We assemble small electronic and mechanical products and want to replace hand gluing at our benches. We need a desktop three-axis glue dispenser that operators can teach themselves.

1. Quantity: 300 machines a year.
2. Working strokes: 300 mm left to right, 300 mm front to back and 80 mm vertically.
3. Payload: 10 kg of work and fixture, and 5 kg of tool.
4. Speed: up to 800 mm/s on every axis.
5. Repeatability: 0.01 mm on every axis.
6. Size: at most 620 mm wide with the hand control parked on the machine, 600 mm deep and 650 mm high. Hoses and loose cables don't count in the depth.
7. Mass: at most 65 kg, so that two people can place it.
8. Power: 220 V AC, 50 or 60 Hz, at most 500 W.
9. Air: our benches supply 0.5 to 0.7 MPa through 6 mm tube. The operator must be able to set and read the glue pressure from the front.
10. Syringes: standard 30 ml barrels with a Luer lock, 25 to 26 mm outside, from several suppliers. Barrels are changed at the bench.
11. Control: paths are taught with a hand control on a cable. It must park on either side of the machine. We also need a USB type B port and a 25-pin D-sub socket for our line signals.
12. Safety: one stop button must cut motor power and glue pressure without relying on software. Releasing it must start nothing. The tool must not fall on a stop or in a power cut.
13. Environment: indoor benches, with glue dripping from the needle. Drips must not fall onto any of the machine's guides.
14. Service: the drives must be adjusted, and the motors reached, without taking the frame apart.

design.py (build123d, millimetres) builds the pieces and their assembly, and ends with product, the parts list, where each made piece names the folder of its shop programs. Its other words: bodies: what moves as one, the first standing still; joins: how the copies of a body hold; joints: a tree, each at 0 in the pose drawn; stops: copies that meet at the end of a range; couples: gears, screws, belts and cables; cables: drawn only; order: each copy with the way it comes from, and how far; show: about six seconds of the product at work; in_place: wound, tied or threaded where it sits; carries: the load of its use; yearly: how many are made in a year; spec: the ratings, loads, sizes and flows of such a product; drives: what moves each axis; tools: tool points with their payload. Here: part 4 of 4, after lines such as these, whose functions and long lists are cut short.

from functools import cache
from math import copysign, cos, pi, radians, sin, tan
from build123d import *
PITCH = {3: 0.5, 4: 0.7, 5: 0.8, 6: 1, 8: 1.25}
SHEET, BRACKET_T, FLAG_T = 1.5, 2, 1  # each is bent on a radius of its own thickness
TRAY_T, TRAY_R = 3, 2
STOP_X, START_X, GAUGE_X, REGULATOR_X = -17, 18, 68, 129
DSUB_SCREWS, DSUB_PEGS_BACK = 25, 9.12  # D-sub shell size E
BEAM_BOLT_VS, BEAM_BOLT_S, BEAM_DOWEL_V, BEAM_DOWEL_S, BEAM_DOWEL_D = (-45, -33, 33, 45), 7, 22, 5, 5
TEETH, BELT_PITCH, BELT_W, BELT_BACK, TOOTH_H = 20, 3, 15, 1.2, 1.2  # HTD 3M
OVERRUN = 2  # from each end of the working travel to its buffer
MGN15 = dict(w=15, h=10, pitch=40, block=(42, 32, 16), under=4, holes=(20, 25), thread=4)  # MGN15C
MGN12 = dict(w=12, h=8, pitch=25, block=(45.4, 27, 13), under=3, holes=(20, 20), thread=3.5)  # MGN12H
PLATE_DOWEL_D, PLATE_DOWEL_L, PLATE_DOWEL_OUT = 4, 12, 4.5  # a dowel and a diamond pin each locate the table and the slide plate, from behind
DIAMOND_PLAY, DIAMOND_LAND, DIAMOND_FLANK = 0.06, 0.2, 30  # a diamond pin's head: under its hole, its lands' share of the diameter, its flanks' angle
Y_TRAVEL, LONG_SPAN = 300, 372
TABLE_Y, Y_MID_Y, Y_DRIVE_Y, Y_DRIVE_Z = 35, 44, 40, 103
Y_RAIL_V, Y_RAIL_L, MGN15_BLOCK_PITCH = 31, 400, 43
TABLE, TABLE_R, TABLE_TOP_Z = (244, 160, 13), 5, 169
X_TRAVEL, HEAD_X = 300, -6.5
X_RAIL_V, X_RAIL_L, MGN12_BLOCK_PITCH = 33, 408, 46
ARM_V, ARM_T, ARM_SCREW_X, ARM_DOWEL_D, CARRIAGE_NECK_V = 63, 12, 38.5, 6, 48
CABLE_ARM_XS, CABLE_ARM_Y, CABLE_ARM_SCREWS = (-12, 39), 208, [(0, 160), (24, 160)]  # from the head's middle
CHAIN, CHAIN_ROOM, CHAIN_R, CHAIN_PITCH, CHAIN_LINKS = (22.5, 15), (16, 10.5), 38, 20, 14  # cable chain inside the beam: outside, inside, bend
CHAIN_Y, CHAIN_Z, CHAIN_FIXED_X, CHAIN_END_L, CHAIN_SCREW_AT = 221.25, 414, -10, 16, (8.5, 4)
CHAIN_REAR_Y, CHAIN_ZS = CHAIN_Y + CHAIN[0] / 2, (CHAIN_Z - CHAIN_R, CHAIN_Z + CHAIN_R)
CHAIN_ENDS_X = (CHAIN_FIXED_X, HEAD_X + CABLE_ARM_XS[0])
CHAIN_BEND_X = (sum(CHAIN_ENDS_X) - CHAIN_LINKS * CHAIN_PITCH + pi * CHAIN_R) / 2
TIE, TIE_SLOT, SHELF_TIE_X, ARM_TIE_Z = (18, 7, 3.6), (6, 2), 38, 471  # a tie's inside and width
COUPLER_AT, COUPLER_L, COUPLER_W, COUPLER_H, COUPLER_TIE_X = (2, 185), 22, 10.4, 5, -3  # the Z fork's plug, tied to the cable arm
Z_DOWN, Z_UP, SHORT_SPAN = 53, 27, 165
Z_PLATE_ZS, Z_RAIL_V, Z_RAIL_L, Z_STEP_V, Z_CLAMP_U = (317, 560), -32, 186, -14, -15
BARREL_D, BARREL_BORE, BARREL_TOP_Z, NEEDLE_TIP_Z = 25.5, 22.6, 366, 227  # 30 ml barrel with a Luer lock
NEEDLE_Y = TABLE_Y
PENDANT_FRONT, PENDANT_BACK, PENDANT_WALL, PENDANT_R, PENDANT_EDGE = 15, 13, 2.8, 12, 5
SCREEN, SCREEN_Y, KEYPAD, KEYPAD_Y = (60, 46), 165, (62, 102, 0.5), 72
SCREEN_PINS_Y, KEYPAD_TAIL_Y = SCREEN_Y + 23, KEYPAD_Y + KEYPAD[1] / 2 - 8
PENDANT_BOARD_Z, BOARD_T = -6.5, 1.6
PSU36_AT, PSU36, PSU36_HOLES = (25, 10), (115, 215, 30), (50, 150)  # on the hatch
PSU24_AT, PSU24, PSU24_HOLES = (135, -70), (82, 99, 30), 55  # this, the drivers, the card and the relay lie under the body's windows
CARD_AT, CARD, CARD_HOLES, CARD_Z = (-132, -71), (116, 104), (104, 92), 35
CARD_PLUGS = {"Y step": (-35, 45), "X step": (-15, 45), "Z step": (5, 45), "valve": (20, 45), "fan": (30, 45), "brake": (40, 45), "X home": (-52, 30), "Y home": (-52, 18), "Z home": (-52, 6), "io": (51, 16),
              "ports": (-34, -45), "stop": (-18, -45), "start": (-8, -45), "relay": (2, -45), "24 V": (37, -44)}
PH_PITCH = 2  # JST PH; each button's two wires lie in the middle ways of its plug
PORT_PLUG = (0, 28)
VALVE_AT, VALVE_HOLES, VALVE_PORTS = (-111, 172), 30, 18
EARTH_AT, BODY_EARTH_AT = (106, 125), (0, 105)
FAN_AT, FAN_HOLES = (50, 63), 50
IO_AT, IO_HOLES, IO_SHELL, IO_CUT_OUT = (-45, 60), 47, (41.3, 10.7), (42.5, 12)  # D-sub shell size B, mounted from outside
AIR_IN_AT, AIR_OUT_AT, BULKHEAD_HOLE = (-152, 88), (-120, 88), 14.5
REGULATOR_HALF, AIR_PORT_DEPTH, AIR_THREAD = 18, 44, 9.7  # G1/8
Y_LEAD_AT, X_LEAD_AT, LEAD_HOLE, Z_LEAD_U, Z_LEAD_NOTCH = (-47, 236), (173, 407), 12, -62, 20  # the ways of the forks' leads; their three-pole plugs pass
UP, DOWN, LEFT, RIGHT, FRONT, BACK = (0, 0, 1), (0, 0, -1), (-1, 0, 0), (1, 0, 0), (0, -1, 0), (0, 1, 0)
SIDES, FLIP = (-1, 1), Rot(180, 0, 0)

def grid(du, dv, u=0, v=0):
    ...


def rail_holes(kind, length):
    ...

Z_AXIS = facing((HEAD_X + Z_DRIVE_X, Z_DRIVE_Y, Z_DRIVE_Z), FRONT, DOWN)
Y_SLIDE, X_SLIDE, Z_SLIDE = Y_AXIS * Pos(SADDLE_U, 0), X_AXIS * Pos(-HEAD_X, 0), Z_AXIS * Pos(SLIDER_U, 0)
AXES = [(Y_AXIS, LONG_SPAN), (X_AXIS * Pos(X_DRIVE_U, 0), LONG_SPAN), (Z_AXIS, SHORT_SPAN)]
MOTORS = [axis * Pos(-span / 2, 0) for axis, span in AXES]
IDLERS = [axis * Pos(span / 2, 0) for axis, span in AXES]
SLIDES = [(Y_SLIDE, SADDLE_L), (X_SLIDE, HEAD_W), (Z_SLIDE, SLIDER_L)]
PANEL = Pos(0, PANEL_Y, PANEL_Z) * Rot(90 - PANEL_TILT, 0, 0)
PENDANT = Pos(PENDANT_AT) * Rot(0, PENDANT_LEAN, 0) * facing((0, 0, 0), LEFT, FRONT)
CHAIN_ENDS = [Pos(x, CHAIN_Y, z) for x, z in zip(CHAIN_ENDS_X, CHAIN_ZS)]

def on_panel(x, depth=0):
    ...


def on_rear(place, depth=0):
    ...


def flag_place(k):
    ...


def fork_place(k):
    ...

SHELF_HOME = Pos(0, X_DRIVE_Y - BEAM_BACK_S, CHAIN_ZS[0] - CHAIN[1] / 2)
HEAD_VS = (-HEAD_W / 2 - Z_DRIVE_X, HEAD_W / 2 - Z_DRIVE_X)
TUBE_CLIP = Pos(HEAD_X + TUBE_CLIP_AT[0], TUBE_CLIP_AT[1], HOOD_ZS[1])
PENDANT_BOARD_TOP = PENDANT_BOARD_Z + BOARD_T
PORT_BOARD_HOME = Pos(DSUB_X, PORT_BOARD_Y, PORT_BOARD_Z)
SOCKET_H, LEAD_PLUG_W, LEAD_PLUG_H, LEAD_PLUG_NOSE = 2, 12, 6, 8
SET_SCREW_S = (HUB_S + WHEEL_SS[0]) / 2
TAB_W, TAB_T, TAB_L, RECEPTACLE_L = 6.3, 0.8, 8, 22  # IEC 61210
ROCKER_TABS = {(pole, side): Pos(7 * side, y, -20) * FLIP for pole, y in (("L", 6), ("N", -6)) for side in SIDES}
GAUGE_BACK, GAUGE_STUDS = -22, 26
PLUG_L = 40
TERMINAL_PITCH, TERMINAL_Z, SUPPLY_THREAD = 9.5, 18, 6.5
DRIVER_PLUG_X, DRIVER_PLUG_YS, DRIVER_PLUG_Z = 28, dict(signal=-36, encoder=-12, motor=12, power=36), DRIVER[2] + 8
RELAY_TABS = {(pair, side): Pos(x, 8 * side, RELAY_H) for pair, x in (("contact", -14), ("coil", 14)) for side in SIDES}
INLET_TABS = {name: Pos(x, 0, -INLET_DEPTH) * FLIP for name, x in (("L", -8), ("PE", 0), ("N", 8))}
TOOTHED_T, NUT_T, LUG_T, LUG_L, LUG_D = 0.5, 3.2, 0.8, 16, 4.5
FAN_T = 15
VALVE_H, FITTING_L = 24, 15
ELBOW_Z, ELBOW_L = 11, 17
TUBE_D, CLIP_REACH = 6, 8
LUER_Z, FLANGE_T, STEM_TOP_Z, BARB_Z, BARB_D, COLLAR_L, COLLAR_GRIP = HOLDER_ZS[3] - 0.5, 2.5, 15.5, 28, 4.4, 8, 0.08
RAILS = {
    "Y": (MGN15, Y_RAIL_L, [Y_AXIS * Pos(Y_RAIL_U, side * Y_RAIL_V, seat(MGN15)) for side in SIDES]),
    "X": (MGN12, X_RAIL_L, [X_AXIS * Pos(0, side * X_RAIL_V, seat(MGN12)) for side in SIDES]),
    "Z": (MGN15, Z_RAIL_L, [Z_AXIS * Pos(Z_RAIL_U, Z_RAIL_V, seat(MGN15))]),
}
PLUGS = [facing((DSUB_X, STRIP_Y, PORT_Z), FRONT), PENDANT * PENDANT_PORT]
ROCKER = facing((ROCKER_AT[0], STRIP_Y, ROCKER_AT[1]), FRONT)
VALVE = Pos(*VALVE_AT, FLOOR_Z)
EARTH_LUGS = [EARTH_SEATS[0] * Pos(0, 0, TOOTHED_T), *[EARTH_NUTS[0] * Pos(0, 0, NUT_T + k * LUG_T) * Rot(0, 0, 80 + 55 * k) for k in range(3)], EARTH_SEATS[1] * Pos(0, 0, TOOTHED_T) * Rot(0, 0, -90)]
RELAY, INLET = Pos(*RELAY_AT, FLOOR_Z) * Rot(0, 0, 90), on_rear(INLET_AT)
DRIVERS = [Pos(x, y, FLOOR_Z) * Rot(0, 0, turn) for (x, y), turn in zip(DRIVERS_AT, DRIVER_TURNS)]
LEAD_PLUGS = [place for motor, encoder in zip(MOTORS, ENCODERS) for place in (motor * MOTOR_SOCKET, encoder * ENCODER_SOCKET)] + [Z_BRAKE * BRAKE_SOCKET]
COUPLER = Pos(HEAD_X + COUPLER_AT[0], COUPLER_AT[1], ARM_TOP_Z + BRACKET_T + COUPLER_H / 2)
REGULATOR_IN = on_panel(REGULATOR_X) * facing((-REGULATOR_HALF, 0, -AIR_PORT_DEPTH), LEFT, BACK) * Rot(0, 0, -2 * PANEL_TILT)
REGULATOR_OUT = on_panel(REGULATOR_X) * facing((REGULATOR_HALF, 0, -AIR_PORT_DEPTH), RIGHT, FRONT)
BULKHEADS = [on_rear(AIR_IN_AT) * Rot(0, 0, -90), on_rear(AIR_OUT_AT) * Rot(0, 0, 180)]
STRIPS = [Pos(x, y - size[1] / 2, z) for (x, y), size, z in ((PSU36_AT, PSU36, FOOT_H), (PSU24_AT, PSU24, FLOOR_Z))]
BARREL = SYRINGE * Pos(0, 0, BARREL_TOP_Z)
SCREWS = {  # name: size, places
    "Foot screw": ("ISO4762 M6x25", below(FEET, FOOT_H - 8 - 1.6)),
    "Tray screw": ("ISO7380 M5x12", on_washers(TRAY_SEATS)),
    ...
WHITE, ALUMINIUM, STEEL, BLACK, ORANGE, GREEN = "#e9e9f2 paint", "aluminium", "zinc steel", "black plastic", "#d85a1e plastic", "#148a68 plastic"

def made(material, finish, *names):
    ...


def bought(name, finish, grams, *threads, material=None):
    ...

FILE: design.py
def thread(male, d, start, end, pitch=None):
    return {"male": male, "d": d, "pitch": pitch or PITCH[d], "from": start, "to": end}


def block_threads(kind):
    return [thread(False, 3, (u, v, kind["block"][2]), (u, v, kind["block"][2] - kind["thread"])) for u, v in grid(*kind["holes"])]


def named(piece, *numbers):
    """Copies of a piece; all of a screw's if no numbers are given."""
    return [f"{piece}-{n}" for n in numbers or range(1, len(SCREWS[piece][1]) + 1 if piece in SCREWS else 2)]


def of_axis(piece, k, count=1):
    """The copies that belong to axis k: 0 is Y, 1 is X, 2 is Z."""
    return named(piece, *range(k * count + 1, (k + 1) * count + 1))


def way(place, direction=UP):
    return [round(v, 6) for v in (place * Pos(direction)).position - place.position]


def pins(place, n=1):
    """A dowel and the diamond pin that goes with it."""
    return [f"{place} dowel-{n}", f"{place} diamond pin-{n}"]


def put(copies, direction, travel=40, **more):
    return {"put": copies, "from": list(direction), "travel": travel, **more}


def drive_in(name, *numbers, **more):
    """One step for each direction from which these screws go in."""
    size, places = SCREWS[name]
    steps = {}
    for n in numbers or range(1, len(places) + 1):
        steps.setdefault(tuple(way(places[n - 1])), []).append(f"{name}-{n}")
    return [put(copies, direction, float(size.split("x")[-1]) + 5, **more) for direction, copies in steps.items()]


def drive_in_axis(name, k, count):
    return drive_in(name, *range(k * count + 1, (k + 1) * count + 1))


def group(name, steps, direction, travel=120):
    return [{"group": name, "steps": steps}, put([f"@{name}"], direction, travel)]


BELTS = ["Long belt-1", "Long belt-2", "Short belt-1"]
BLOCKS = {"Y": named("Y block", 1, 2, 3, 4), "X": named("X block", 1, 2, 3, 4), "Z": named("Z block", 1, 2)}
MOVING_PLATES = ["Saddle-1", "Carriage-1", "Slider-1"]
STATORS = [["Motor-1", "Encoder-1"], ["Motor-2", "Encoder-2"], ["Z motor-1", "Z brake-1", "Z encoder-1"]]
SHAFTS = ["Motor shaft-1", "Motor shaft-2", "Z motor shaft-1"]


def axis_steps(k, letter):
    """Motor, idler, belt and rails of one axis."""
    axis = AXES[k][0]
    up, down, along, across = way(axis), way(axis, DOWN), way(axis, RIGHT), way(axis, BACK)
    one = lambda piece: of_axis(piece, k)
    bearings = [[f"Bearing inner ring-{2 * k + n}", f"Bearing outer ring-{2 * k + n}"] for n in (1, 2)]
    kind, length, places = RAILS[letter]
    holes = rail_holes(kind, length) * len(places)
    slide = (axis.inverse() * SLIDES[k][0]).position.X - (axis.inverse() * places[0]).position.X
    covered = [n for n, u in enumerate(holes, 1) if abs(u - slide) < 50]
    free = [n for n in range(1, len(holes) + 1) if n not in covered]
    apart = {block: [v * SIDES[n % 2] * (50, 50, 31)[k] for v in along] for n, block in enumerate(BLOCKS[letter])}
    jack = [*group(f"{letter} jack", [{"put": named("Jack block", k)}, *drive_in("Jack screw", k)], down), *drive_in("Jack block screw", 2 * k - 1, 2 * k)] if k else []
    return [
        *group(f"{letter} motor", [{"put": STATORS[k] + [SHAFTS[k]]}, put(one("Pulley"), up), put([f"Pulley set screw-{2 * k + 1}"], along), put([f"Pulley set screw-{2 * k + 2}"], across)], down),
        *drive_in_axis("Motor screw", k, 4),
        put(one("Idler foot"), up),
        *group(f"{letter} idler", [{"put": one("Idler")}, put(bearings[0], up), put(one("Idler spacer"), up), put(bearings[1], up)], up),
        put(one("Tension block"), down),
        *drive_in_axis("Idler screw", k, 1),
        {"put": [BELTS[k]], "in_place": "wound"},  # an endless belt, laid round both wheels with the idler at the slack end of its slot
        *jack,
        *group(f"{letter} clamp", [{"put": one("Belt jaw")}, put(one("Clamp plate"), across), *drive_in_axis("Clamp screw", k, 2)], up),
        put(named(f"{letter} rail", *range(1, len(places) + 1)) + BLOCKS[letter], up),
        *drive_in(f"{letter} rail screw", *free),
        *drive_in(f"{letter} rail screw", *covered, aside=apart),
    ]


def plate_steps(k, letter):
    """The moving plate of one axis gets its buffers and flag, and goes on its blocks and belt jaw."""
    axis = AXES[k][0]
    plate = [{"put": [MOVING_PLATES[k]]}, put([f"Buffer-{2 * k + 1}"], way(axis, LEFT)), put([f"Buffer-{2 * k + 2}"], way(axis, RIGHT)), put(of_axis("Flag", k), way(flag_place(k))), *drive_in_axis("Flag screw", k, 2)]
    return [*group(f"{letter} moving plate", plate, way(axis)), *drive_in(f"{letter} block screw"), *drive_in_axis("Jaw screw", k, 2)]


def fixed_z_drive():
    return STATORS[2] + [BELTS[2], "Jack block-2", "Jack screw-2"] + named("Jack block screw", 3, 4) + named("Lead plug", 5, 6, 7) + [
        copy for piece, count in (("Motor screw", 4), ("Idler foot", 1), ("Idler spacer", 1), ("Idler screw", 1), ("Bearing inner ring", 2), ("Tension block", 1), ("Home sensor", 1), ("Fork screw", 2)) for copy in of_axis(piece, 2, count)]


def moving_drive(k, letter):
    return [MOVING_PLATES[k], *BLOCKS[letter], *named(f"{letter} block screw")] + [
        copy for piece, count in (("Belt jaw", 1), ("Clamp plate", 1), ("Clamp screw", 2), ("Jaw screw", 2), ("Buffer", 2), ("Flag", 1), ("Flag screw", 2)) for copy in of_axis(piece, k, count)]


def first(*pieces):
    return [copy for piece in pieces for copy in named(piece)]


CLINCHED = {
    "Tray-1": named("Tray nut", *range(1, 7)), "Y bracket-1": named("Bracket nut", 1, 2), "Beam back cover-1": named("Cap nut", 1, 2),
    "Column cover-1": named("Cradle nut", 1, 2), "Column cover-2": named("Cradle nut", 3, 4), "Motor hood-1": named("Clip nut"),
}


def with_nuts(sheet, inside, direction, travel):
    """A sheet gets its clinch nuts from inside, and goes on."""
    return group(sheet.lower(), [{"put": [sheet]}, put(CLINCHED[sheet], inside, 10)], direction, travel)


PANEL_OUT, PANEL_IN = way(PANEL), way(PANEL, DOWN)
PENDANT_OUT = way(PENDANT)
CARRIERS = ["frame", "frame", "head"]
Y_RANGE = [Y_MID_Y - TABLE_Y + side * (Y_TRAVEL / 2 + OVERRUN) for side in SIDES]
X_RANGE = [-HEAD_X + side * (X_TRAVEL / 2 + OVERRUN) for side in SIDES]
Z_RANGE = [-Z_DOWN - OVERRUN, Z_UP + OVERRUN]
DEGREES_PER_MM = 360 / (TEETH * BELT_PITCH)
MOTOR = "closed-loop stepper motor NEMA 23, 57 x 56, 1.2 N m, 4 A, with 5000-line encoder"
BRAKED_MOTOR = "closed-loop stepper motor NEMA 23, 57 x 76, 1.5 N m, 1 N m at 800 rpm, 4 A, with 5000-line encoder and power-off brake 1.5 N m, 24 V 5 W"
CHAIN_NAME = f"cable chain 10 x 16, R{CHAIN_R}, {CHAIN_LINKS} links that open, with end brackets"
PSU36_NAME, PSU24_NAME = "enclosed power supply 220 V AC to 36 V 9.7 A 350 W, at least 81% efficient", "enclosed power supply 220 V AC to 24 V 2.2 A 50 W, at least 81% efficient"
DRIVER_NAME, GAUGE_NAME = "closed-loop stepper driver 24-50 V, 5.6 A peak, for 5000-line encoders, with alarm contact", "panel pressure gauge 40 mm, 0-1 MPa, G1/8"
STOP_NAME, START_NAME = "emergency stop button 16 mm, 30 mm mushroom head on a yellow ground, latching, turn to release, normally closed with direct opening, 24 V 3 A", "push button 16 mm, 24 x 18, normally open, 24 V 3 A"
ROCKER_NAME, REGULATOR_NAME = "two-pole rocker switch 250 V 16 A", "panel pressure regulator 0.05-0.7 MPa, self-relieving, G1/8"
VALVE_NAME, ADAPTER_NAME = "3/2 solenoid valve 24 V 3 W, G1/8", "syringe barrel adapter for 30 ml, 0.7 MPa, with seal, hose and collar"
GAS = 0.907  # pitch of G1/8

# ---------------------------------------------------------------- cables and tubes

BEND = 3.2  # diameters


def points_of(course):
    """A course is a row of points; a body's name among them says what carries the next ones."""
    body, points = "frame", []
    for entry in course:
        if isinstance(entry, str):
            body = entry
        else:
            points.append((body, Vector(entry[:3])))
    return points


def cable(d, finish, through):
    return {"d": d, "finish": finish, "through": [[body, [round(v, 2) for v in point], [round(v, 3) for v in heading.normalized()]] for body, point, heading in through]}


def laid(d, finish, *course):
    """Straight from corner to corner, with a bend at each; a corner's fourth number is a radius of its own."""
    points = points_of(course)
    radii = [(*entry, BEND * d)[3] for entry in course if not isinstance(entry, str)]
    legs = [(b - a).normalized() for (_, a), (_, b) in zip(points, points[1:])]
    through = [(*points[0], legs[0])]
    for (body, corner), r, a, b in zip(points[1:], radii[1:], legs, legs[1:]):
        half = radians(a.get_angle(b)) / 2
        if half < 0.02:
            through.append((body, corner, a))
        else:
            bend = [(body, corner - a * r * tan(half), a), (body, corner + (b - a).normalized() * (r / cos(half) - r), a + b), (body, corner + b * r * tan(half), b)]
            through += [entry for entry in bend if (entry[1] - through[-1][1]).length > 0.1]
    return cable(d, finish, through + [(*points[-1], legs[-1])])


def hanging(d, finish, start, end, *course):
    """A free curve through its points; start and end are its headings there."""
    points = points_of(course)
    legs = [(b - a).normalized() for (_, a), (_, b) in zip(points, points[1:])]
    headings = [Vector(start)] + [a + b for a, b in zip(legs, legs[1:])] + [Vector(end)]
    return cable(d, finish, [(*point, heading) for point, heading in zip(points, headings)])


def on(place, *point):
    return tuple((place * Pos(*point)).position)


def rise(point, z):
    """A terminal, and the corner above it."""
    return [point, (*point[:2], z)]


def drop(point, z):
    return rise(point, z)[::-1]


def card_plug(name, offset=0):
    return (CARD_AT[0] + CARD_PLUGS[name][0] + offset, CARD_AT[1] + CARD_PLUGS[name][1], CARD_Z + BOARD_T)


def driver_plug(k, name, offset=0):
    return on(DRIVERS[k], DRIVER_PLUG_X, DRIVER_PLUG_YS[name] + offset, DRIVER_PLUG_Z)


def terminal(k, name):
    """k is 0 on the 36 V supply and 1 on the 24 V supply."""
    return on(STRIPS[k], (3 - ["L", "N", "PE", "-", "-2", "+", "+2"].index(name)) * TERMINAL_PITCH, 6, TERMINAL_Z)


def from_the_front(point):
    """The way under a terminal's screw."""
    x, y, z = point
    return [(x, y - 16, z + 1.3), (x, y, z + 1.3)]


def off_tab(unit, tab, z=0):
    """The end of a receptacle, or a point z behind it."""
    return on(unit * tab, 0, 0, RECEPTACLE_L + z)


def out_of(unit, tab):
    return [off_tab(unit, tab), off_tab(unit, tab, 8.5)]


def off_lug(k):
    return [on(EARTH_LUGS[k], 0, LUG_L + y, LUG_D / 2 - 0.3) for y in (0, 9)]


def lead_plug(k, x, y):
    """The middle of a side of a lead's plug."""
    return on(LEAD_PLUGS[k], x * LEAD_PLUG_W / 2, y * LEAD_PLUG_W / 2, LEAD_PLUG_H / 2)


def up_the_column(x, y, z, lane_y, top_z):
    """Out through the right arch, back beside the column, and up its duct to the beam."""
    return [(x, lane_y, z), (x, y, z), (x, y, top_z)]


def to_the_head(d, lane_y, z, shelf_y, chain_y, lift, arm_x):
    """Up the right column, along the shelf, through the chain and up the cable arm."""
    shelf_z, r, y, row = SHELF_HOME.position.Z + d / 2 + 0.1, CHAIN_R + lift, CHAIN_Y + chain_y, (HEAD_X + arm_x, CABLE_ARM_Y + d / 2 + 0.1)
    (low, high), (fixed, moving) = (CHAIN_Z + side * r for side in SIDES), (x + CHAIN_END_L for x in CHAIN_ENDS_X)
    return [*up_the_column(245.7, shelf_y, z, lane_y, shelf_z), (SHELF_TIE_X - 6, shelf_y, shelf_z), (fixed + 4, y, low), (CHAIN_BEND_X - r, y, low, r), (CHAIN_BEND_X - r, y, high, r),
            "head", (moving + 0.5 + (arm_x - 23.7) / 2, y, high), (*row, high), (*row, ARM_TIE_Z + 6)]


BROWN, BLUE, EARTH, RED, GREY, DARK = (f"{colour} plastic" for colour in ("brown", "blue", "green and yellow", "red", "grey", "black"))
Z_LEAD = on(Z_AXIS, Z_LEAD_U, HEAD_VS[0] + 4.5, 0)
VALVE_TOPS = [on(VALVE, side * VALVE_PORTS / 2, 0, VALVE_H + FITTING_L) for side in SIDES]
LOOP_DEPTH = AIR_PORT_DEPTH + ELBOW_L + 20

# 220 V, 2 A: fused inlet, both poles of the rocker, the control supply, and through the stop relay's 30 A contact the motor supply.
#     Its cores are double-insulated, in shrouded receptacles. Earth, in ring lugs: inlet, stud on the tray, both supplies, and the body, to which the bridge is bolted.
# 36 V, 9.7 A from the motor supply to the three drivers, 1.5 mm2 to each.
#     Driver 1, 2, 3: Y, X, Z motor (4 x 0.75 mm2, 4 A) and its encoder (6 x 0.14 mm2, 5 V from the driver).
# 24 V, 2.2 A from the control supply to the motion card, which feeds the fan (0.08 A), the three home sensors (15 mA each),
#     the I/O socket (4 in, 4 out of 0.1 A), and through the stop button the coils of relay (0.08 A), valve (0.13 A) and Z brake (0.21 A).
# 5 V, 1 A and 3.3 V from the card's converters: step, direction and enable to each driver; the start button;
#     USB and the pendant's RS-485 through the port board.
# Each driver's lead of six cores also brings its alarm contact back. The three lie in series: if one trips, the brake closes at once, and the card halts all axes and shuts the valve.
# On the card, the leads of drivers Y, X and Z end in JST PH plugs of 6, 7 and 8 ways, those of start button, fan and stop button in 2, 3 and 4; sensors and port board take JST XH.
#     Each coil's plug fits only its own socket: XH of 4 ways for the relay, in its middle ways, XH of 2 for the valve and VH of 2 for the brake.
# The stop button drops relay, valve and brake with no logic between, and the card ramps X and Y down on the charge left in the supply.
#     Releasing it starts nothing: the card closes the relay only after the start button, and not if the drivers stayed alive behind a welded contact.
# Air: inlet, regulator, gauge, valve, outlet, syringe. Without power, or on a stop, the valve vents the syringe.
CABLES = [
    laid(2.5, BROWN, *out_of(INLET, INLET_TABS["L"]), (163, 140, 94), (163, -128, 94), (163, -128, 55.5), (163, -159.5, 55.5), *out_of(ROCKER, ROCKER_TABS["L", 1])[::-1]),
    laid(2.5, BLUE, *out_of(INLET, INLET_TABS["N"]), (159, 125, 94), (159, -128, 94), (159, -128, 43.5), (159, -159.5, 43.5), *out_of(ROCKER, ROCKER_TABS["N", 1])[::-1]),
    laid(2.5, BROWN, *out_of(ROCKER, ROCKER_TABS["L", -1]), (162, -157.5, 48), *from_the_front(terminal(1, "L"))),
    laid(2.5, BLUE, *out_of(ROCKER, ROCKER_TABS["N", -1]), (154, -159.5, 37), *from_the_front(terminal(1, "N"))),
    laid(2.5, BROWN, *rise(terminal(1, "L"), 88), *drop(off_tab(RELAY, RELAY_TABS["contact", -1]), 88)),
    laid(2.5, BROWN, *rise(off_tab(RELAY, RELAY_TABS["contact", 1]), 88), *drop(terminal(0, "L"), 88)),
    laid(2.5, BLUE, *rise(terminal(1, "N"), 61), (135, -80, 61), (60, -70, 60), *drop(terminal(0, "N"), 60)),
    laid(2.5, EARTH, *out_of(INLET, INLET_TABS["PE"]), (*off_lug(0)[1][:2], 55), *off_lug(0)[::-1]),
    laid(2.5, EARTH, *off_lug(1), (*off_lug(1)[1][:2], 70), (50, BODY_EARTH_AT[1], 92), *off_lug(4)[::-1]),
    laid(2.5, EARTH, *off_lug(2), (*off_lug(2)[1][:2], 62), (40, 60, 60), *drop(terminal(0, "PE"), 60)),
    laid(2.5, EARTH, *off_lug(3), (*off_lug(3)[1][:2], 67), (122, 80, 67), (122, 0, 72), *drop(terminal(1, "PE"), 72)),
    *[laid(2.5, colour, *rise(terminal(0, name), z), (x, y, z), *drop(driver_plug(k, "power", offset), 80)) for k, colour, name, offset, x, y, z in (
        (0, RED, "+2", -6, -122, 20, 70), (0, DARK, "-2", 6, -118, 24, 74), (1, RED, "+2", 6, -40, 30, 70), (1, DARK, "-2", -6, -36, 42, 74), (2, RED, "+", 6, 110, 0, 79), (2, DARK, "-", -6, 146, 10, 83))],
    laid(2, RED, *rise(terminal(1, "+"), 72), (40, -103, 72), (-40, -103, 72), *drop(card_plug("24 V", -2.5), 72)),
    laid(2, DARK, *rise(terminal(1, "-2"), 76), (40, -103, 76), (-40, -103, 76), *drop(card_plug("24 V", 2.5), 76)),
    *[laid(4, GREY, *rise(card_plug(f"{letter} step"), 84), *via, *drop(driver_plug(k, "signal"), 84)) for k, (letter, via) in enumerate(zip("YXZ", ([], [(-122, 30, 84), (-122, 95, 84)], [(-30, 50, 84), (40, 92, 92), (90, 108, 90)])))],
    *[laid(1.5, colour, *rise(card_plug("relay", 1.25 * side), 88), (60, 54 - 3 * side, 88), *out_of(RELAY, RELAY_TABS["coil", -side])[::-1]) for side, colour in zip(SIDES, (RED, DARK))],
    *[laid(1.5, GREY, on(on_panel(x), 3.5 * side, 0, -27), on(on_panel(x), 3.5 * side, 0, -34 - lane - side), on(on_panel(-95 + 2 * lane), 0, 0, -34 - lane - side), *drop(card_plug(name, PH_PITCH / 2 * side), 78))
      for name, x, lane in (("stop", STOP_X, 0), ("start", START_X, 4)) for side in SIDES],
    laid(4, GREY, *rise(on(PORT_BOARD_HOME, *PORT_PLUG, BOARD_T), 66), (-158, -147, 66), *drop(card_plug("ports"), 66)),
    laid(5, GREY, *rise(card_plug("io"), 60), (-37.5, -10, 59), (-37.5, 140, 59), (IO_AT[0], 190, IO_AT[1]), on(on_rear(IO_AT), 0, 0, -12)),
    laid(3, DARK, *rise(card_plug("valve"), 66), (-95, 15, 66), (-95, 135, 66), (-77, 150, 59.5), on(VALVE, 34, -8, 31.5)),
    laid(3, DARK, *rise(card_plug("fan"), 62), (-85, 15, 64), (-70, 135, 66), (-50, 165, 70), (FAN_AT[0], 195, FAN_AT[1] + 4), on(on_rear(FAN_AT, TRAY_T), 0, 4, -FAN_T)),
    # Y: motor, encoder, home sensor
    laid(5, DARK, *rise(driver_plug(0, "motor"), 93), (-140, 0, 93), *drop(lead_plug(0, 1, 0), 93)),
    laid(4, GREY, *rise(driver_plug(0, "encoder"), 84), (-150, 0, 89), (-36, -112.5, 89), (-36, -112.5, 38), lead_plug(1, 0, -1)),
    laid(3, DARK, *rise(card_plug("Y home"), 72), (-154, -36, 72), (-154, 135, 78), (-60, 150, 80), (-50, 233, 80), (-50, 233, 116), (-50, 243.5, 134.5), on(fork_place(0), -6.7, -7.5, 2.5)),
    # X
    laid(5, DARK, *rise(driver_plug(1, "motor"), 87), (60, 99, 87), (160, 99, 82), *up_the_column(250.7, 213, 68, 99, 378.5), (146.5, 213, 378.5), (146.5, 213, 419), lead_plug(2, 1, 0)),
    laid(4, GREY, *rise(driver_plug(1, "encoder"), 83), (60, 105, 79), (160, 105, 77), *up_the_column(250.7, 220, 63, 105, 376.5), (146.5, 222, 376.5), (146.5, 222, 403), lead_plug(3, 1, 0)),
    laid(3, DARK, *rise(card_plug("X home"), 68), (-160, -34, 68), (-160, 20, 68), (-185, 80, 76), (-247, 80, 76), (-247, X_LEAD_AT[0], 76), (-247, *X_LEAD_AT), (-209, 170.5, 409), on(fork_place(1), 6.7, -9, 3)),
    # the cable chain's links, which carry the next four
    laid(CHAIN[1], DARK, on(CHAIN_ENDS[0], 0, 0, 0), *[(CHAIN_BEND_X - CHAIN_R, CHAIN_Y, z, CHAIN_R) for z in CHAIN_ZS], "head", on(CHAIN_ENDS[1], 0, 0, 0)),

    # Z: motor, encoder, brake, and the home sensor through its coupler on the head; all of chain quality
    laid(5, DARK, *rise(driver_plug(2, "motor"), 86), *to_the_head(5, 66, 86, 217.5, -5.1, 0, 23.7), (HEAD_X + 7, 210.6, 496.5), lead_plug(4, -1, 0)),
    laid(4, GREY, *rise(driver_plug(2, "encoder"), 85), *to_the_head(4, 90, 74, 228.7, 4.8, 0, 35.5), on(LEAD_PLUGS[5], 3, -3, LEAD_PLUG_H)),
    laid(3, DARK, *rise(card_plug("brake"), 77.5), (60, 80, 77.5), *to_the_head(3, 80, 78, 225, 0, -1.8, 31.3), (HEAD_X + 31.3, 209.6, 485), on(LEAD_PLUGS[6], 3, -3, LEAD_PLUG_H)),
    laid(3, DARK, *rise(card_plug("Z home"), 81), (60, 75, 81), *to_the_head(3, 75, 81.5, 221.8, 0, 1.8, 28), on(COUPLER, 26, 24.6, 4), on(COUPLER, 26, 0, 0), on(COUPLER, COUPLER_L / 2, 0, 0)),
    laid(3, DARK, "head", on(COUPLER, -COUPLER_L / 2, 0, 0), (Z_LEAD[0], *on(COUPLER, 0, 0, 0)[1:]), (Z_LEAD[0], 150, Z_LEAD[2]), (Z_LEAD[0], 116, Z_LEAD[2]), on(fork_place(2), -5, -10.5, 3)),
    # air; the loop from regulator to gauge is long enough to be pushed into both and drawn out again
    laid(TUBE_D, BLUE, on(BULKHEADS[0], 0, 0, -16), (-152, 196, 88), (-152, 158, 96), (100, 158, 96), (100, -60, 95), on(REGULATOR_IN, 0, 50, ELBOW_Z), on(REGULATOR_IN, 0, ELBOW_L, ELBOW_Z)),
    laid(TUBE_D, BLUE, *[on(REGULATOR_OUT, 0, y, ELBOW_Z) for y in (ELBOW_L, LOOP_DEPTH - AIR_PORT_DEPTH)], *[on(on_panel(GAUGE_X, depth), 0, 0, 0) for depth in (LOOP_DEPTH, AIR_PORT_DEPTH + ELBOW_L)]),
    laid(TUBE_D, BLUE, *[on(on_panel(GAUGE_X), x, 0, -AIR_PORT_DEPTH) for x in (-ELBOW_L, -36.3)], (31.7, -110, 96), (-102, 90, 96), (-102, 135, 87), *drop(VALVE_TOPS[1], 87)),
    laid(TUBE_D, BLUE, *rise(VALVE_TOPS[0], AIR_OUT_AT[1]), on(BULKHEADS[1], 0, 0, -16)),
    # the bow over the syringe pays out the slide's stroke, and the bight behind the base the head's
    hanging(TUBE_D, "clear", UP, UP, "slide", on(BARREL, 0, 0, STEM_TOP_Z), on(BARREL, 0, 0, BARB_Z - COLLAR_L / 2), on(BARREL, 0, 0, BARB_Z), (-1, 25, 426), (10, 0, 468), "head", (23, -22, 533), (19, 14, 567), (7, 80, 574), (-5, 130, 571),
            on(TUBE_CLIP, CLIP_REACH, -8, 4.1), on(TUBE_CLIP, CLIP_REACH, 8, 4.1), (-9, 258, 569), (-14, 294, 520), (-32, 302, 400), (-57, 304, 298),
            "frame", (-89, 302, 210), (-108, 304, 145), (-120, 306, 70), (-123, 305, 34), (-123, 297, 14), (-122, 278, 6), (-121, 259, 14), (-120, 251, 34), on(BULKHEADS[1], 0, ELBOW_L, ELBOW_Z)),
    # the keypad's flat tail, and the pendant's cable of 1.2 m, whose slack lies under the base
    laid(0.3, GREY, on(PENDANT, 0, KEYPAD_TAIL_Y, PENDANT_FRONT - KEYPAD[2]), on(PENDANT, 0, KEYPAD_TAIL_Y, PENDANT_BOARD_TOP)),
    hanging(6, ORANGE, way(PLUGS[1]), BACK, on(PLUGS[1], 0, 0, PLUG_L), (-286.5, 193, 190), (-283, 193, 133), (-282.5, 188, 82), (-278, 160, 22), (-262, 95, 3), (-225, 60, 3), (-150, 50, 3), (-20, 40, 3), (10, 0, 3), (-20, -40, 3), (-150, -50, 3), (-215, -65, 3), (-240, -110, 3), (-247, -185, 3), (-255, -235, 3),
            (-245, -278, 7), (-221, -294, 15), (-197, -294, 29), (-172, -279, 47), on(PLUGS[0], 0, 0, PLUG_L)),
]

product = {
    "name": "Jaten desktop three-axis glue dispenser",
    "yearly": 300,
    "pieces": {
        **made("aluminium A356", ALUMINIUM, "Body"),
        **made("steel DC01", WHITE, "Tray", "Hatch", "Deck", "Control panel", "Y cover", "Column cover", "Beam front cover", "Beam top cover", "Beam back cover", "Motor cap", "Pendant cradle", "Hood", "Motor hood"),
        **made("steel DC01", STEEL, "Y bracket", "Chain shelf", "Cable arm", "Flag"),
        **made("structural steel S355", STEEL, "Clamp plate"),
        **made("mild steel S235", WHITE, "Column"),
        **made("aluminium 6061-T6", ALUMINIUM, "Panel post", "End plate", "Beam", "X stop", "Carriage", "Z plate", "Z stop", "Tension block", "Jack block", "Belt jaw", "Table", "Syringe bar", "Syringe holder", "Barrel ring", "Barrel seat"),
        **made("aluminium 6061-T6", "black anodised aluminium", "Saddle", "Slider"),
        **made("aluminium 6061-T6", WHITE, "Slide plate"),
        **made("stainless steel 303", "stainless steel", "Idler foot", "Idler spacer"),
        **made("ABS", BLACK, "Pendant front"),
        **made("ABS", ORANGE, "Pendant back"),
        **made("FR4", "green plastic", "Motion card", "Port board", "Pendant board"),
        **{name: {"bought": size} for name, (size, _) in SCREWS.items()},
        "Foot washer": {"bought": "ISO7089 M6"},
        "Bar washer": {"bought": "ISO7089 M4"},
        "Gauge nut": {"bought": "ISO4032 M4"},
        "Fan nut": {"bought": "ISO4032 M4"},
        "Earth nut": {"bought": "ISO4032 M4"},
        **{name: {"bought": "ISO4032 M3"} for name in ("Inlet nut", "Jack nut")},
        **{name: {"bought": "CLINCH M4"} for name in ("Tray nut", "Bracket nut")},
        **{name: {"bought": "CLINCH M3"} for name in ("Cap nut", "Cradle nut", "Clip nut")},
        "Bridge dowel": {"bought": "ISO2338 5x24"},
        "Head dowel": {"bought": "ISO2338 6x16"},
        "Plate dowel": {"bought": f"ISO2338 {PLATE_DOWEL_D}x{PLATE_DOWEL_L}"},
        **{f"{place} diamond pin": bought(f"hardened diamond locating pin, shank {d} p6, head {d - DIAMOND_PLAY:g}, {length} long", "steel", grams)
           for place, d, length, grams in (("Bridge", BEAM_DOWEL_D, 24, 3), ("Head", ARM_DOWEL_D, 16, 3), ("Plate", PLATE_DOWEL_D, PLATE_DOWEL_L, 1))},
        "Pulley set screw": {"bought": "ISO4026 M3x4"},
        "Bearing inner ring": {"bought": "BEARING 695"},
        "Bearing outer ring": {"bought": "BEARING 695"},
        "Card standoff": {"bought": "STANDOFF M3x10"},
        "Port standoff": {"bought": "STANDOFF M3x20"},
        "Foot": bought("rubber foot 44 x 25", "black rubber", 35, material="rubber"),
        "Motor": bought(MOTOR, "black paint", 740),
        "Motor shaft": bought(MOTOR, "steel", 33),
        "Encoder": bought(MOTOR, BLACK, 70),
        "Z motor": bought(BRAKED_MOTOR, "black paint", 1040),
        "Z brake": bought(BRAKED_MOTOR, "black paint", 400),
        "Z motor shaft": bought(BRAKED_MOTOR, "steel", 53),
        "Z encoder": bought(BRAKED_MOTOR, BLACK, 70),
        "Lead plug": bought("keyed, latching angle plug of a motor, encoder or brake lead", BLACK, 2),
        "Sensor coupler": bought("latching wire-to-wire connector, 3 poles", BLACK, 1.5),
        "Cable chain": bought(CHAIN_NAME, BLACK, 22, material="PA6-GF30"),  # each end with half of the links
        "Cable tie": bought("nylon cable tie 3.6", BLACK, 0.3, material="PA6"),
        "Coupler tie": bought("nylon cable tie 3.6", BLACK, 0.2, material="PA6"),
        "Idler": bought("toothed idler HTD 3M, 20 teeth, for a 15 mm belt, with a seat for two ball bearings", ALUMINIUM, 6, material="aluminium 6061-T6"),
        "Pulley": bought("timing pulley HTD 3M, 20 teeth, for a 15 mm belt, bore 8", ALUMINIUM, 14, thread(False, 3, (8, 0, SET_SCREW_S), (4, 0, SET_SCREW_S)), thread(False, 3, (0, 8, SET_SCREW_S), (0, 4, SET_SCREW_S)), material="aluminium 6061-T6"),
        "Long belt": bought("timing belt HTD 804-3M-15", "black rubber", 29, material="rubber"),
        "Short belt": bought("timing belt HTD 390-3M-15", "black rubber", 14, material="rubber"),
        "Y rail": bought(f"linear ball guide MGN15C, rail {Y_RAIL_L} with two blocks", "steel", 424),
        "Y block": bought(f"linear ball guide MGN15C, rail {Y_RAIL_L} with two blocks", "stainless steel", 59, *block_threads(MGN15)),
        "X rail": bought(f"linear ball guide MGN12H, rail {X_RAIL_L} with two blocks", "steel", 265),
        "X block": bought(f"linear ball guide MGN12H, rail {X_RAIL_L} with two blocks", "stainless steel", 54, *block_threads(MGN12)),
        "Z rail": bought(f"linear ball guide MGN15C, rail {Z_RAIL_L} with two blocks", "steel", 197),
        "Z block": bought(f"linear ball guide MGN15C, rail {Z_RAIL_L} with two blocks", "stainless steel", 59, *block_threads(MGN15)),
        "Buffer": bought("polyurethane buffer 12 x 15, 90 Shore A, on an M3 stud", "#c8892a plastic", 2.6, thread(True, 3, (0, 0, 0), (0, 0, -6))),
        "Home sensor": bought("optical fork sensor, 5 mm slot, 24 V 15 mA NPN", BLACK, 5),
        "Tube clip": bought("nylon P-clip 6 mm", "white plastic", 0.3),
        "Barrel": bought("dispensing syringe barrel 30 ml, 0.7 MPa, Luer lock", "clear", 12, material="PP"),
        "Piston": bought("wiper piston for a 30 ml barrel", "white plastic", 2, material="HDPE"),
        "Needle": bought("conical dispensing needle, Luer lock, bore 0.7", "stainless steel", 3),
        "Barrel adapter": bought(ADAPTER_NAME, GREEN, 12, material="acetal (POM)"),
        "Adapter seal": bought(ADAPTER_NAME, "black rubber", 0.3, material="rubber NBR"),
        "Hose collar": bought(ADAPTER_NAME, GREEN, 0.7),
        "Stop button": bought(STOP_NAME, "#f0c818 plastic", 12, thread(True, 16, (0, 0, 0), (0, 0, -12), 1)),
        "Stop button cap": bought(STOP_NAME, "#e01818 plastic", 8),
        "Start button": bought(START_NAME, BLACK, 9, thread(True, 16, (0, 0, 0), (0, 0, -12), 1)),
        "Start button cap": bought(START_NAME, "#50f0a0 plastic", 1),
        "Button nut": bought("panel nut M16 x 1", BLACK, 1, thread(False, 16, (0, 0, 0), (0, 0, 4), 1)),
        "Gauge": bought(GAUGE_NAME, "chrome", 60, thread(True, AIR_THREAD, (0, 0, GAUGE_BACK - 3), (0, 0, GAUGE_BACK - 14), GAS), *[thread(True, 4, (side * GAUGE_STUDS / 2, 0, GAUGE_BACK), (side * GAUGE_STUDS / 2, 0, GAUGE_BACK - 9)) for side in SIDES]),
        "Gauge dial": bought(GAUGE_NAME, "white paint", 2),
        "Gauge pointer": bought(GAUGE_NAME, "black paint", 0.2),
        "Gauge glass": bought(GAUGE_NAME, "clear", 2),
        "Gauge clamp": bought("U-clamp for a 40 mm panel gauge", STEEL, 12),
        "Gauge tee": bought("push-in run tee 6 mm, G1/8 female", BLACK, 16, thread(False, AIR_THREAD, (0, 0, 4), (0, 0, 14), GAS)),
        "Regulator": bought(REGULATOR_NAME, "grey paint", 160, thread(True, 30, (0, 0, -SHEET), (0, 0, 9), 1.5), *[thread(False, AIR_THREAD, (side * REGULATOR_HALF, 0, -AIR_PORT_DEPTH), (side * (REGULATOR_HALF - 8), 0, -AIR_PORT_DEPTH), GAS) for side in SIDES]),
        "Regulator knob": bought(REGULATOR_NAME, BLACK, 10),
        "Regulator nut": bought("panel nut M30 x 1.5", BLACK, 5, thread(False, 30, (0, 0, 0), (0, 0, 7), 1.5)),
        "Air elbow": bought("push-in elbow 6 mm, G1/8", BLACK, 10, thread(True, AIR_THREAD, (0, 0, 0), (0, 0, -6), GAS)),
        "Air fitting": bought("push-in fitting 6 mm, G1/8", "nickel", 8, thread(True, AIR_THREAD, (0, 0, 0), (0, 0, -6), GAS)),
        "Valve": bought(VALVE_NAME, ALUMINIUM, 60, *[thread(False, AIR_THREAD, (side * VALVE_PORTS / 2, 0, VALVE_H), (side * VALVE_PORTS / 2, 0, VALVE_H - 7), GAS) for side in SIDES], thread(False, AIR_THREAD, (-19, 0, 8), (-12, 0, 8), GAS)),
        "Valve coil": bought(VALVE_NAME, BLACK, 55),
        "Silencer": bought("sintered silencer G1/8", "brass", 7, thread(True, AIR_THREAD, (0, 0, 0), (0, 0, -6), GAS)),
        "Bulkhead elbow": bought("push-in bulkhead elbow 6 mm, M14 x 1", "nickel", 22, thread(True, 14, (0, 0, 0), (0, 0, -16), 1)),
        "Bulkhead nut": bought("panel nut M14 x 1", "nickel", 3, thread(False, 14, (0, 0, 0), (0, 0, 4), 1)),
        "Power switch": bought(ROCKER_NAME, BLACK, 16, material="PA6"),
        "Power switch paddle": bought(ROCKER_NAME, "#a01420 plastic", 3),
        "Mains inlet": bought("IEC C14 inlet with 5 A slow fuse and mains filter, 250 V", BLACK, 60),
        **{name: bought("toothed lock washer DIN 6798 A, M4", STEEL, 0.15) for name in ("Earth washer", "Panel washer", "Side washer", "Hatch washer")},
        "Tray washer": bought("toothed lock washer DIN 6798 A, M5", STEEL, 0.25),
        "Earth lug": bought("crimp ring lug M4, 1.5 mm2", "brass", 0.9, material="brass"),
        "Receptacle": bought("fully insulated crimp receptacle 6.3 x 0.8, 250 V", "blue plastic", 1),
        "Fan": bought("fan 60 x 60 x 15, 24 V 2 W", BLACK, 40),
        "IO socket": bought("D-sub 25 panel socket", "nickel", 12),
        "Jack post": bought("D-sub jack post with an M3 stud", "nickel", 0.9, thread(True, 3, (0, 0, 0), (0, 0, -8))),
        "Motor supply": bought(PSU36_NAME, ALUMINIUM, 740, *[thread(False, 4, (x, y, 0), (x, y, SUPPLY_THREAD)) for x, y in grid(*PSU36_HOLES)]),
        "Motor supply terminals": bought(PSU36_NAME, BLACK, 20),
        "Control supply": bought(PSU24_NAME, ALUMINIUM, 215, *[thread(False, 3, (0, side * PSU24_HOLES / 2, 0), (0, side * PSU24_HOLES / 2, SUPPLY_THREAD)) for side in SIDES]),
        "Control supply terminals": bought(PSU24_NAME, BLACK, 15),
        "Driver": bought(DRIVER_NAME, "black paint", 260),
        "Driver plugs": bought(DRIVER_NAME, "#3a9a50 plastic", 25),
        "Stop relay": bought("flange relay, coil 24 V 2 W, contact 30 A at 250 V AC", "dark grey plastic", 70),
        "USB socket": bought("USB type B socket, right angle", "dark grey paint", 3),
        "USB tongue": bought("USB type B socket, right angle", "white plastic", 0.3),
        "Pendant socket": bought("D-sub 9 socket, right angle, with jack posts", BLACK, 9, *[thread(False, 3, (side * DSUB_SCREWS / 2, 0, 5.5), (side * DSUB_SCREWS / 2, 0, -0.5)) for side in SIDES]),
        "Pendant plug": bought("moulded D-sub 9 plug of the 1.2 m pendant cable", ORANGE, 18),
        "Thumb screw": bought("D-sub thumb screw", ORANGE, 2, thread(True, 3, (0, 0, -8), (0, 0, -13))),
        "Screen": bought("LCD module 2.8 inch, 320 x 240, SPI, 3.3 V", "#20303c plastic", 35),
        "Keypad": bought("self-adhesive membrane keypad, 4 x 7 keys", "light grey plastic", 8),
    },
    "bodies": {
        "frame": ["Body-1"],
        "table": moving_drive(0, "Y") + pins("Plate", 1) + first("Table", "Table screw"),
        "head": moving_drive(1, "X") + fixed_z_drive() + named("Z stop", 1, 2) + pins("Head") + named("Chain screw", 3, 4) + ["Cable chain-2", "Cable tie-2", "Coupler tie-1"] + first(
            "Z plate", "Z rail", "Z rail screw", "Z stop screw", "Z stop leg screw", "Head screw", "Hood", "Motor hood", "Hood screw", "Cable arm", "Cable arm screw", "Sensor coupler", "Tube clip", "Clip screw", "Clip nut"),
        "slide": moving_drive(2, "Z") + pins("Plate", 2) + named("Bar washer", 1, 2) + first(
            "Slide plate", "Slide screw", "Syringe bar", "Bar screw", "Syringe holder", "Holder screw", "Barrel ring", "Barrel seat", "Ring screw", "Barrel screw", "Barrel", "Piston", "Needle", "Barrel adapter", "Adapter seal", "Hose collar"),
        **{f"{letter} rotor": [SHAFTS[k]] + of_axis("Pulley", k) + of_axis("Pulley set screw", k, 2) for k, letter in enumerate("YXZ")},
        **{f"{letter} idler": of_axis("Idler", k) + of_axis("Bearing outer ring", k, 2) for k, letter in enumerate("YXZ")},
    },
    "joins": [
        *[[ring, f"Idler-{k + 1}", "press"] for k in range(3) for ring in of_axis("Bearing outer ring", k, 2)],
        *[[pin, "Beam-1", "press"] for pin in pins("Bridge", 1) + pins("Bridge", 2)],
        *[[pin, MOVING_PLATES[k], "press"] for k, n in ((0, 1), (2, 2)) for pin in pins("Plate", n)],
        *[[pin, "Carriage-1", "press"] for pin in pins("Head")],
        *[[standoff, "Tray-1", "press"] for standoff in named("Card standoff", 1, 2, 3, 4) + named("Port standoff", 1, 2)],
        *[[nut, sheet, "press"] for sheet, nuts in CLINCHED.items() for nut in nuts],
        ["Cable tie-1", "Chain shelf-1", "tie"],
        ["Cable tie-2", "Cable arm-1", "tie"],
        *[["Coupler tie-1", piece, "tie"] for piece in first("Cable arm", "Sensor coupler")],
        # sprung contacts grip the tabs and the pins; their dimples and latches are left out
        *[[f"Receptacle-{n}", unit, "press"] for n, unit in enumerate(4 * ["Power switch-1"] + 3 * ["Mains inlet-1"] + 4 * ["Stop relay-1"], 1)],
        *[[f"Lead plug-{n}", unit, "press"] for n, unit in enumerate(STATORS[0] + STATORS[1] + ["Z motor-1", "Z encoder-1", "Z brake-1"], 1)],
        ["Power switch-1", "Tray-1", "snap"],
        ["USB socket-1", "Port board-1", "solder"],
        ["Pendant socket-1", "Port board-1", "solder"],
        ["Pendant socket-2", "Pendant board-1", "solder"],
        ["Screen-1", "Pendant board-1", "solder"],
        ["Keypad-1", "Pendant front-1", "glue"],
        ["Pendant front-1", "Pendant cradle-1", "rests"],
        ["Regulator knob-1", "Regulator-1", "press"],  # it turns on the bonnet, and locks when pushed in; buttons and rocker too move inside their units
        ["Gauge glass-1", "Gauge-1", "press"],
        ["Gauge pointer-1", "Gauge-1", "press"],  # pressed on the gauge's pinion, which turns
        ["Needle-1", "Barrel-1", "press"],  # a Luer taper, drawn home by its lock thread
        ["Piston-1", "Barrel-1", "press"],  # its lip grips the bore, and the air slides it down as the glue goes
        ["Hose collar-1", "Barrel adapter-1", "press"],  # it squeezes the hose's wall behind the barb, and that wall is drawn as part of it
        ["Adapter seal-1", "Barrel-1", "press"],  # an O-ring, squeezed by 17%; the adapter's hooks carry the pressure
    ],
    # each range runs from buffer to buffer; the controller's limits lie OVERRUN inside them, at 300, 300 and 80
    "joints": [
        {"name": "Y", "type": "slide", "on": "frame", "moves": "table", "at": list(Y_SLIDE.position), "axis": BACK, "range": Y_RANGE},
        {"name": "X", "type": "slide", "on": "frame", "moves": "head", "at": list(X_SLIDE.position), "axis": RIGHT, "range": X_RANGE},
        {"name": "Z", "type": "slide", "on": "head", "moves": "slide", "at": list(Z_SLIDE.position), "axis": UP, "range": Z_RANGE},
        *[{"name": f"{letter} {wheel}", "type": "hinge", "on": CARRIERS[k], "moves": f"{letter} {wheel}", "at": list(places[k].position), "axis": way(places[k])}
          for k, letter in enumerate("YXZ") for wheel, places in (("rotor", MOTORS), ("idler", IDLERS))],
    ],
    "stops": [
        {"joint": "Y", "at": Y_RANGE[0], "between": ["Buffer-1", "Y bracket-1"]},
        {"joint": "Y", "at": Y_RANGE[1], "between": ["Buffer-2", "End plate-1"]},
        {"joint": "X", "at": X_RANGE[1], "between": ["Buffer-3", "X stop-2"]},
        {"joint": "X", "at": X_RANGE[0], "between": ["Buffer-4", "X stop-1"]},
        {"joint": "Z", "at": Z_RANGE[1], "between": ["Buffer-5", "Z stop-1"]},
        {"joint": "Z", "at": Z_RANGE[0], "between": ["Buffer-6", "Z stop-2"]},
    ],
    "couples": [
        *[{"follows": f"{letter} rotor", "drive": letter, "ratio": sense * DEGREES_PER_MM, "between": [f"Pulley-{k + 1}", f"Belt jaw-{k + 1}"], "belt": BELTS[k]} for k, (letter, sense) in enumerate(zip("YXZ", (-1, 1, 1)))],
        *[{"follows": f"{letter} idler", "drive": f"{letter} rotor", "between": [f"Idler-{k + 1}", f"Pulley-{k + 1}"], "belt": BELTS[k]} for k, letter in enumerate("YXZ")],
    ],
    # 1.2 N m at stall and 0.8 running, and on Z 1.5 and 1, on a pulley of 9.55 mm pitch radius
    "drives": [{"joint": letter, "by": [STATORS[k][0], SHAFTS[k]], "rated": (84, 84, 105)[k], "peak": (125, 125, 157)[k], "speed": 800, "brake": letter == "Z"} for k, letter in enumerate("YXZ")],
    "tools": [{"on": "Slide plate-1", "at": [HEAD_X, NEEDLE_Y, NEEDLE_TIP_Z], "payload_kg": 5}, {"on": "Table-1", "at": [0, TABLE_Y, TABLE_TOP_Z], "payload_kg": 10}],
    "cables": CABLES,
    "carries": [{"on": ["Table-1"], "newtons": 100}, {"on": ["Slide plate-1"], "newtons": 50}],
    "order": [
        {"put": ["Body-1"]},
        put(["Earth washer-2"], DOWN), put(["Earth lug-5"], DOWN), *drive_in("Earth screw"),
        *axis_steps(0, "Y"), *plate_steps(0, "Y"),
        *group("end plate", [{"put": ["End plate-1"]}, put(["Home sensor-1"], FRONT), *drive_in("Fork screw", 1, 2)], BACK, 40), *drive_in("End plate bolt"), *drive_in("Pull screw"),
        *with_nuts("Y bracket-1", BACK, UP, 40), *drive_in("Bracket screw"),
        *group("bridge", [
            {"put": ["Beam-1"]},
            put(pins("Bridge", 1), LEFT), put(pins("Bridge", 2), RIGHT),
            *axis_steps(1, "X"), *plate_steps(1, "X"),
            put(first("Chain shelf"), BACK), *drive_in("Shelf screw"),
            *group("left column", [{"put": ["Column-1"]}, put(["X stop-1"], RIGHT), *drive_in("Stop bolt", 1, 2), put(["Home sensor-2"], RIGHT), *drive_in("Fork screw", 3, 4)], LEFT, 60),
            *group("right column", [{"put": ["Column-2"]}, put(["X stop-2"], LEFT), *drive_in("Stop bolt", 3, 4)], RIGHT, 60),
            *drive_in("Beam bolt"),
        ], UP, 100),
        *drive_in("Column bolt"),
        {"group": "chassis", "steps": [
            {"put": ["Tray-1"]},
            put(named("Card standoff", 1, 2, 3, 4) + named("Port standoff", 1, 2), DOWN),
            put(named("Tray nut", 1, 2, 3), RIGHT, 10), put(named("Tray nut", 4, 5, 6), LEFT, 10),
            *drive_in("Earth stud"), put(["Earth washer-1"], UP), put(["Earth lug-1"], UP), put(["Earth nut-1"], UP),
            *[put(named("Earth lug", n), UP) for n in (2, 3, 4)], put(["Earth washer-3"], UP), put(["Earth nut-2"], UP),
            put(named("Panel post", 1, 2, 3), UP, 100), put(named("Tray washer", 5, 6, 7), DOWN), *drive_in("Tray screw", 5, 6, 7),
            put(first("Mains inlet"), BACK, 60), *drive_in("Inlet screw"), put(named("Inlet nut", 1, 2), FRONT, 15),
            put(first("Fan"), FRONT), *drive_in("Fan screw"), put(named("Fan nut", 1, 2, 3, 4), FRONT, 15),
            put(first("IO socket"), BACK), put(named("Jack post", 1, 2), BACK, 15), put(named("Jack nut", 1, 2), FRONT, 15),
            put(named("Bulkhead elbow", 1, 2), BACK), put(named("Bulkhead nut", 1, 2), FRONT, 20),
            put(first("Power switch", "Power switch paddle"), FRONT),
            *group("ports", [{"put": ["Port board-1"]}, put(first("USB socket", "USB tongue"), UP), put(["Pendant socket-1"], UP)], BACK, 20),
            put(first("Motion card"), UP, 100), *drive_in("Board screw"),
            put(first("Control supply", "Control supply terminals"), UP, 100), *drive_in("Control supply screw"),
            *[put(of_axis("Driver", k) + of_axis("Driver plugs", k), UP, 100) for k in range(3)],
            *group("valve", [{"put": first("Valve", "Valve coil")}, put(named("Air fitting", 1, 2), UP), put(first("Silencer"), LEFT)], UP),
            put(first("Stop relay"), UP, 100), *drive_in("Unit screw"),
            put(named("Receptacle", 1, 2, 3, 4), BACK, 12), put(named("Receptacle", 5, 6, 7), FRONT, 12), put(named("Receptacle", 8, 9, 10, 11), UP, 12),
        ]},
        {"put": ["@chassis"], "path": [[0, 3, 0], [0, 0, -140]]},
        put(named("Tray washer", 1, 2, 3, 4), DOWN), *drive_in("Tray screw", 1, 2, 3, 4),
        *[{"put": named("Lead plug", n), "path": [[0, 8, 0], [0, 0, -80]]} for n in (1, 2)],
        *group("hatch", [{"put": ["Hatch-1"]}, put(first("Motor supply", "Motor supply terminals"), UP), *drive_in("Motor supply screw")], DOWN, 60),
        put(named("Hatch washer", *range(1, 7)), DOWN), *drive_in("Hatch screw"),
        put(named("Foot", 1, 2, 3, 4), DOWN), put(named("Foot washer", 1, 2, 3, 4), DOWN), *drive_in("Foot screw"),
        put(["Deck-1"], FRONT, 480), *drive_in("Deck screw"), put(named("Side washer", 1, 2, 3), LEFT), put(named("Side washer", 4, 5, 6), RIGHT), *drive_in("Side screw"),
        {"group": "panel", "steps": [
            {"put": ["Control panel-1"]},
            put(first("Stop button", "Stop button cap"), PANEL_OUT), put(first("Start button", "Start button cap"), PANEL_OUT), put(named("Button nut", 1, 2), PANEL_IN),
            put(first("Gauge", "Gauge dial", "Gauge pointer", "Gauge glass"), PANEL_OUT, 50), put(first("Gauge clamp"), PANEL_IN), put(named("Gauge nut", 1, 2), PANEL_IN), put(first("Gauge tee"), PANEL_IN),
            *group("regulator", [{"put": first("Regulator", "Regulator knob")}, put(["Air elbow-1"], LEFT), put(["Air elbow-2"], RIGHT)], PANEL_IN, 60),
            put(first("Regulator nut"), PANEL_OUT),
        ]},
        {"put": ["@panel"], "path": [[0, -13, 0], [70 * v for v in PANEL_OUT]]},
        put(named("Panel washer", *range(1, 7)), PANEL_OUT), *drive_in("Panel screw"),
        put(["Y cover-1"], UP), *drive_in("Y cover screw"),
        put(pins("Plate", 1), UP), put(["Table-1"], UP), *drive_in("Table screw"),
        put(["Beam front cover-1"], FRONT, 60), *drive_in("Beam cover screw", 1, 2, 3, 4),
        put(["Beam top cover-1"], UP), *drive_in("Beam cover screw", 7, 8),
        put(named("Cable chain", 1, 2), BACK), *drive_in("Chain screw", 1, 2),
        put(["Cable arm-1"], RIGHT, 60), *drive_in("Cable arm screw"), *drive_in("Chain screw", 3, 4),
        put(named("Lead plug", 3, 4), LEFT, 8), {"put": named("Cable tie", 1, 2), "in_place": "tied"},
        *with_nuts("Beam back cover-1", FRONT, BACK, 120), *drive_in("Beam cover screw", 5, 6), *drive_in("Back cover screw"),
        put(["Motor cap-1"], BACK, 60), *drive_in("Cap screw"),
        *with_nuts("Column cover-1", RIGHT, LEFT, 40), *with_nuts("Column cover-2", LEFT, RIGHT, 40), *drive_in("Column screw"),
        put(pins("Head"), FRONT),
        *group("Z unit", [
            {"put": ["Z plate-1"]},
            *axis_steps(2, "Z"),
            *group("upper stop", [{"put": ["Z stop-1"]}, put(["Home sensor-3"], DOWN), *drive_in("Fork screw", 5, 6)], FRONT),
            put(["Z stop-2"], FRONT), *drive_in("Z stop screw"), *drive_in("Z stop leg screw"),
        ], FRONT),
        *drive_in("Head screw"), put(named("Lead plug", 5, 6, 7), DOWN, 7), put(first("Sensor coupler"), LEFT), {"put": ["Coupler tie-1"], "in_place": "tied"},
        *plate_steps(2, "Z"),
        *with_nuts("Motor hood-1", DOWN, BACK, 100), put(["Hood-1"], UP, 260), *drive_in("Hood screw"),
        put(["Tube clip-1"], UP), *drive_in("Clip screw"),
        put(pins("Plate", 2), FRONT), put(["Slide plate-1"], FRONT), *drive_in("Slide screw"),
        put(["Syringe bar-1"], FRONT), put(named("Bar washer", 1, 2), FRONT), *drive_in("Bar screw"),
        *group("holder", [{"put": ["Syringe holder-1"]}, put(first("Barrel ring", "Barrel seat"), FRONT), *drive_in("Ring screw")], FRONT, 50),
        *drive_in("Holder screw"),
        *group("syringe", [
            {"put": ["Barrel-1"]}, put(["Piston-1"], UP, 130), put(["Needle-1"], DOWN),
            put(first("Barrel adapter", "Adapter seal", "Hose collar"), UP, turn={"at": list(BARREL.position), "axis": UP, "angle": 90}),
        ], UP, 150),
        *drive_in("Barrel screw"),
        put(["Pendant cradle-1"], LEFT), *drive_in("Cradle screw"),
        *group("pendant", [
            {"put": ["Pendant back-1"]},
            *group("pendant board", [{"put": ["Pendant board-1"]}, put(first("Screen") + ["Pendant socket-2"], PENDANT_OUT)], PENDANT_OUT),
            put(["Pendant front-1"], PENDANT_OUT), *drive_in("Pendant screw"), put(["Keypad-1"], PENDANT_OUT),
        ], way(PENDANT, BACK), 130),
        *[step for k, plug in enumerate(PLUGS) for step in (put(of_axis("Pendant plug", k), way(plug)), put(of_axis("Thumb screw", k, 2), way(plug), 20))],
    ],
    "show": [
        {"move": {"Z": Z_UP - 5, "X": -100, "Y": 60}, "seconds": 0.9},
        {"move": {"Z": -Z_DOWN}, "seconds": 0.6},
        {"move": {"X": 113}, "seconds": 1, "steady": True},
        {"move": {"Y": -60}, "seconds": 0.6, "steady": True},
        {"move": {"X": -100}, "seconds": 1, "steady": True},
        {"move": {"Y": 60}, "seconds": 0.6, "steady": True},
        {"move": {"Z": Z_UP - 5}, "seconds": 0.5},
        {"move": {"X": 0, "Y": -140}, "seconds": 0.8},
        {"move": {"Y": 0, "Z": 0}, "seconds": 0.7},
    ],
    "spec": {
        "grams": 55400, "volts": 220, "watts": 400,
        # the air comes from the rear inlet, through hoses that are among the cables; this is its last stretch, into the barrel
        "flows": [{"of": "air", "bar": 6, "in": list(on(BARREL, 0, 0, STEM_TOP_Z - 8)), "out": list(on(BARREL, 0, 0, -20)), "bore": 2}],
    },
}
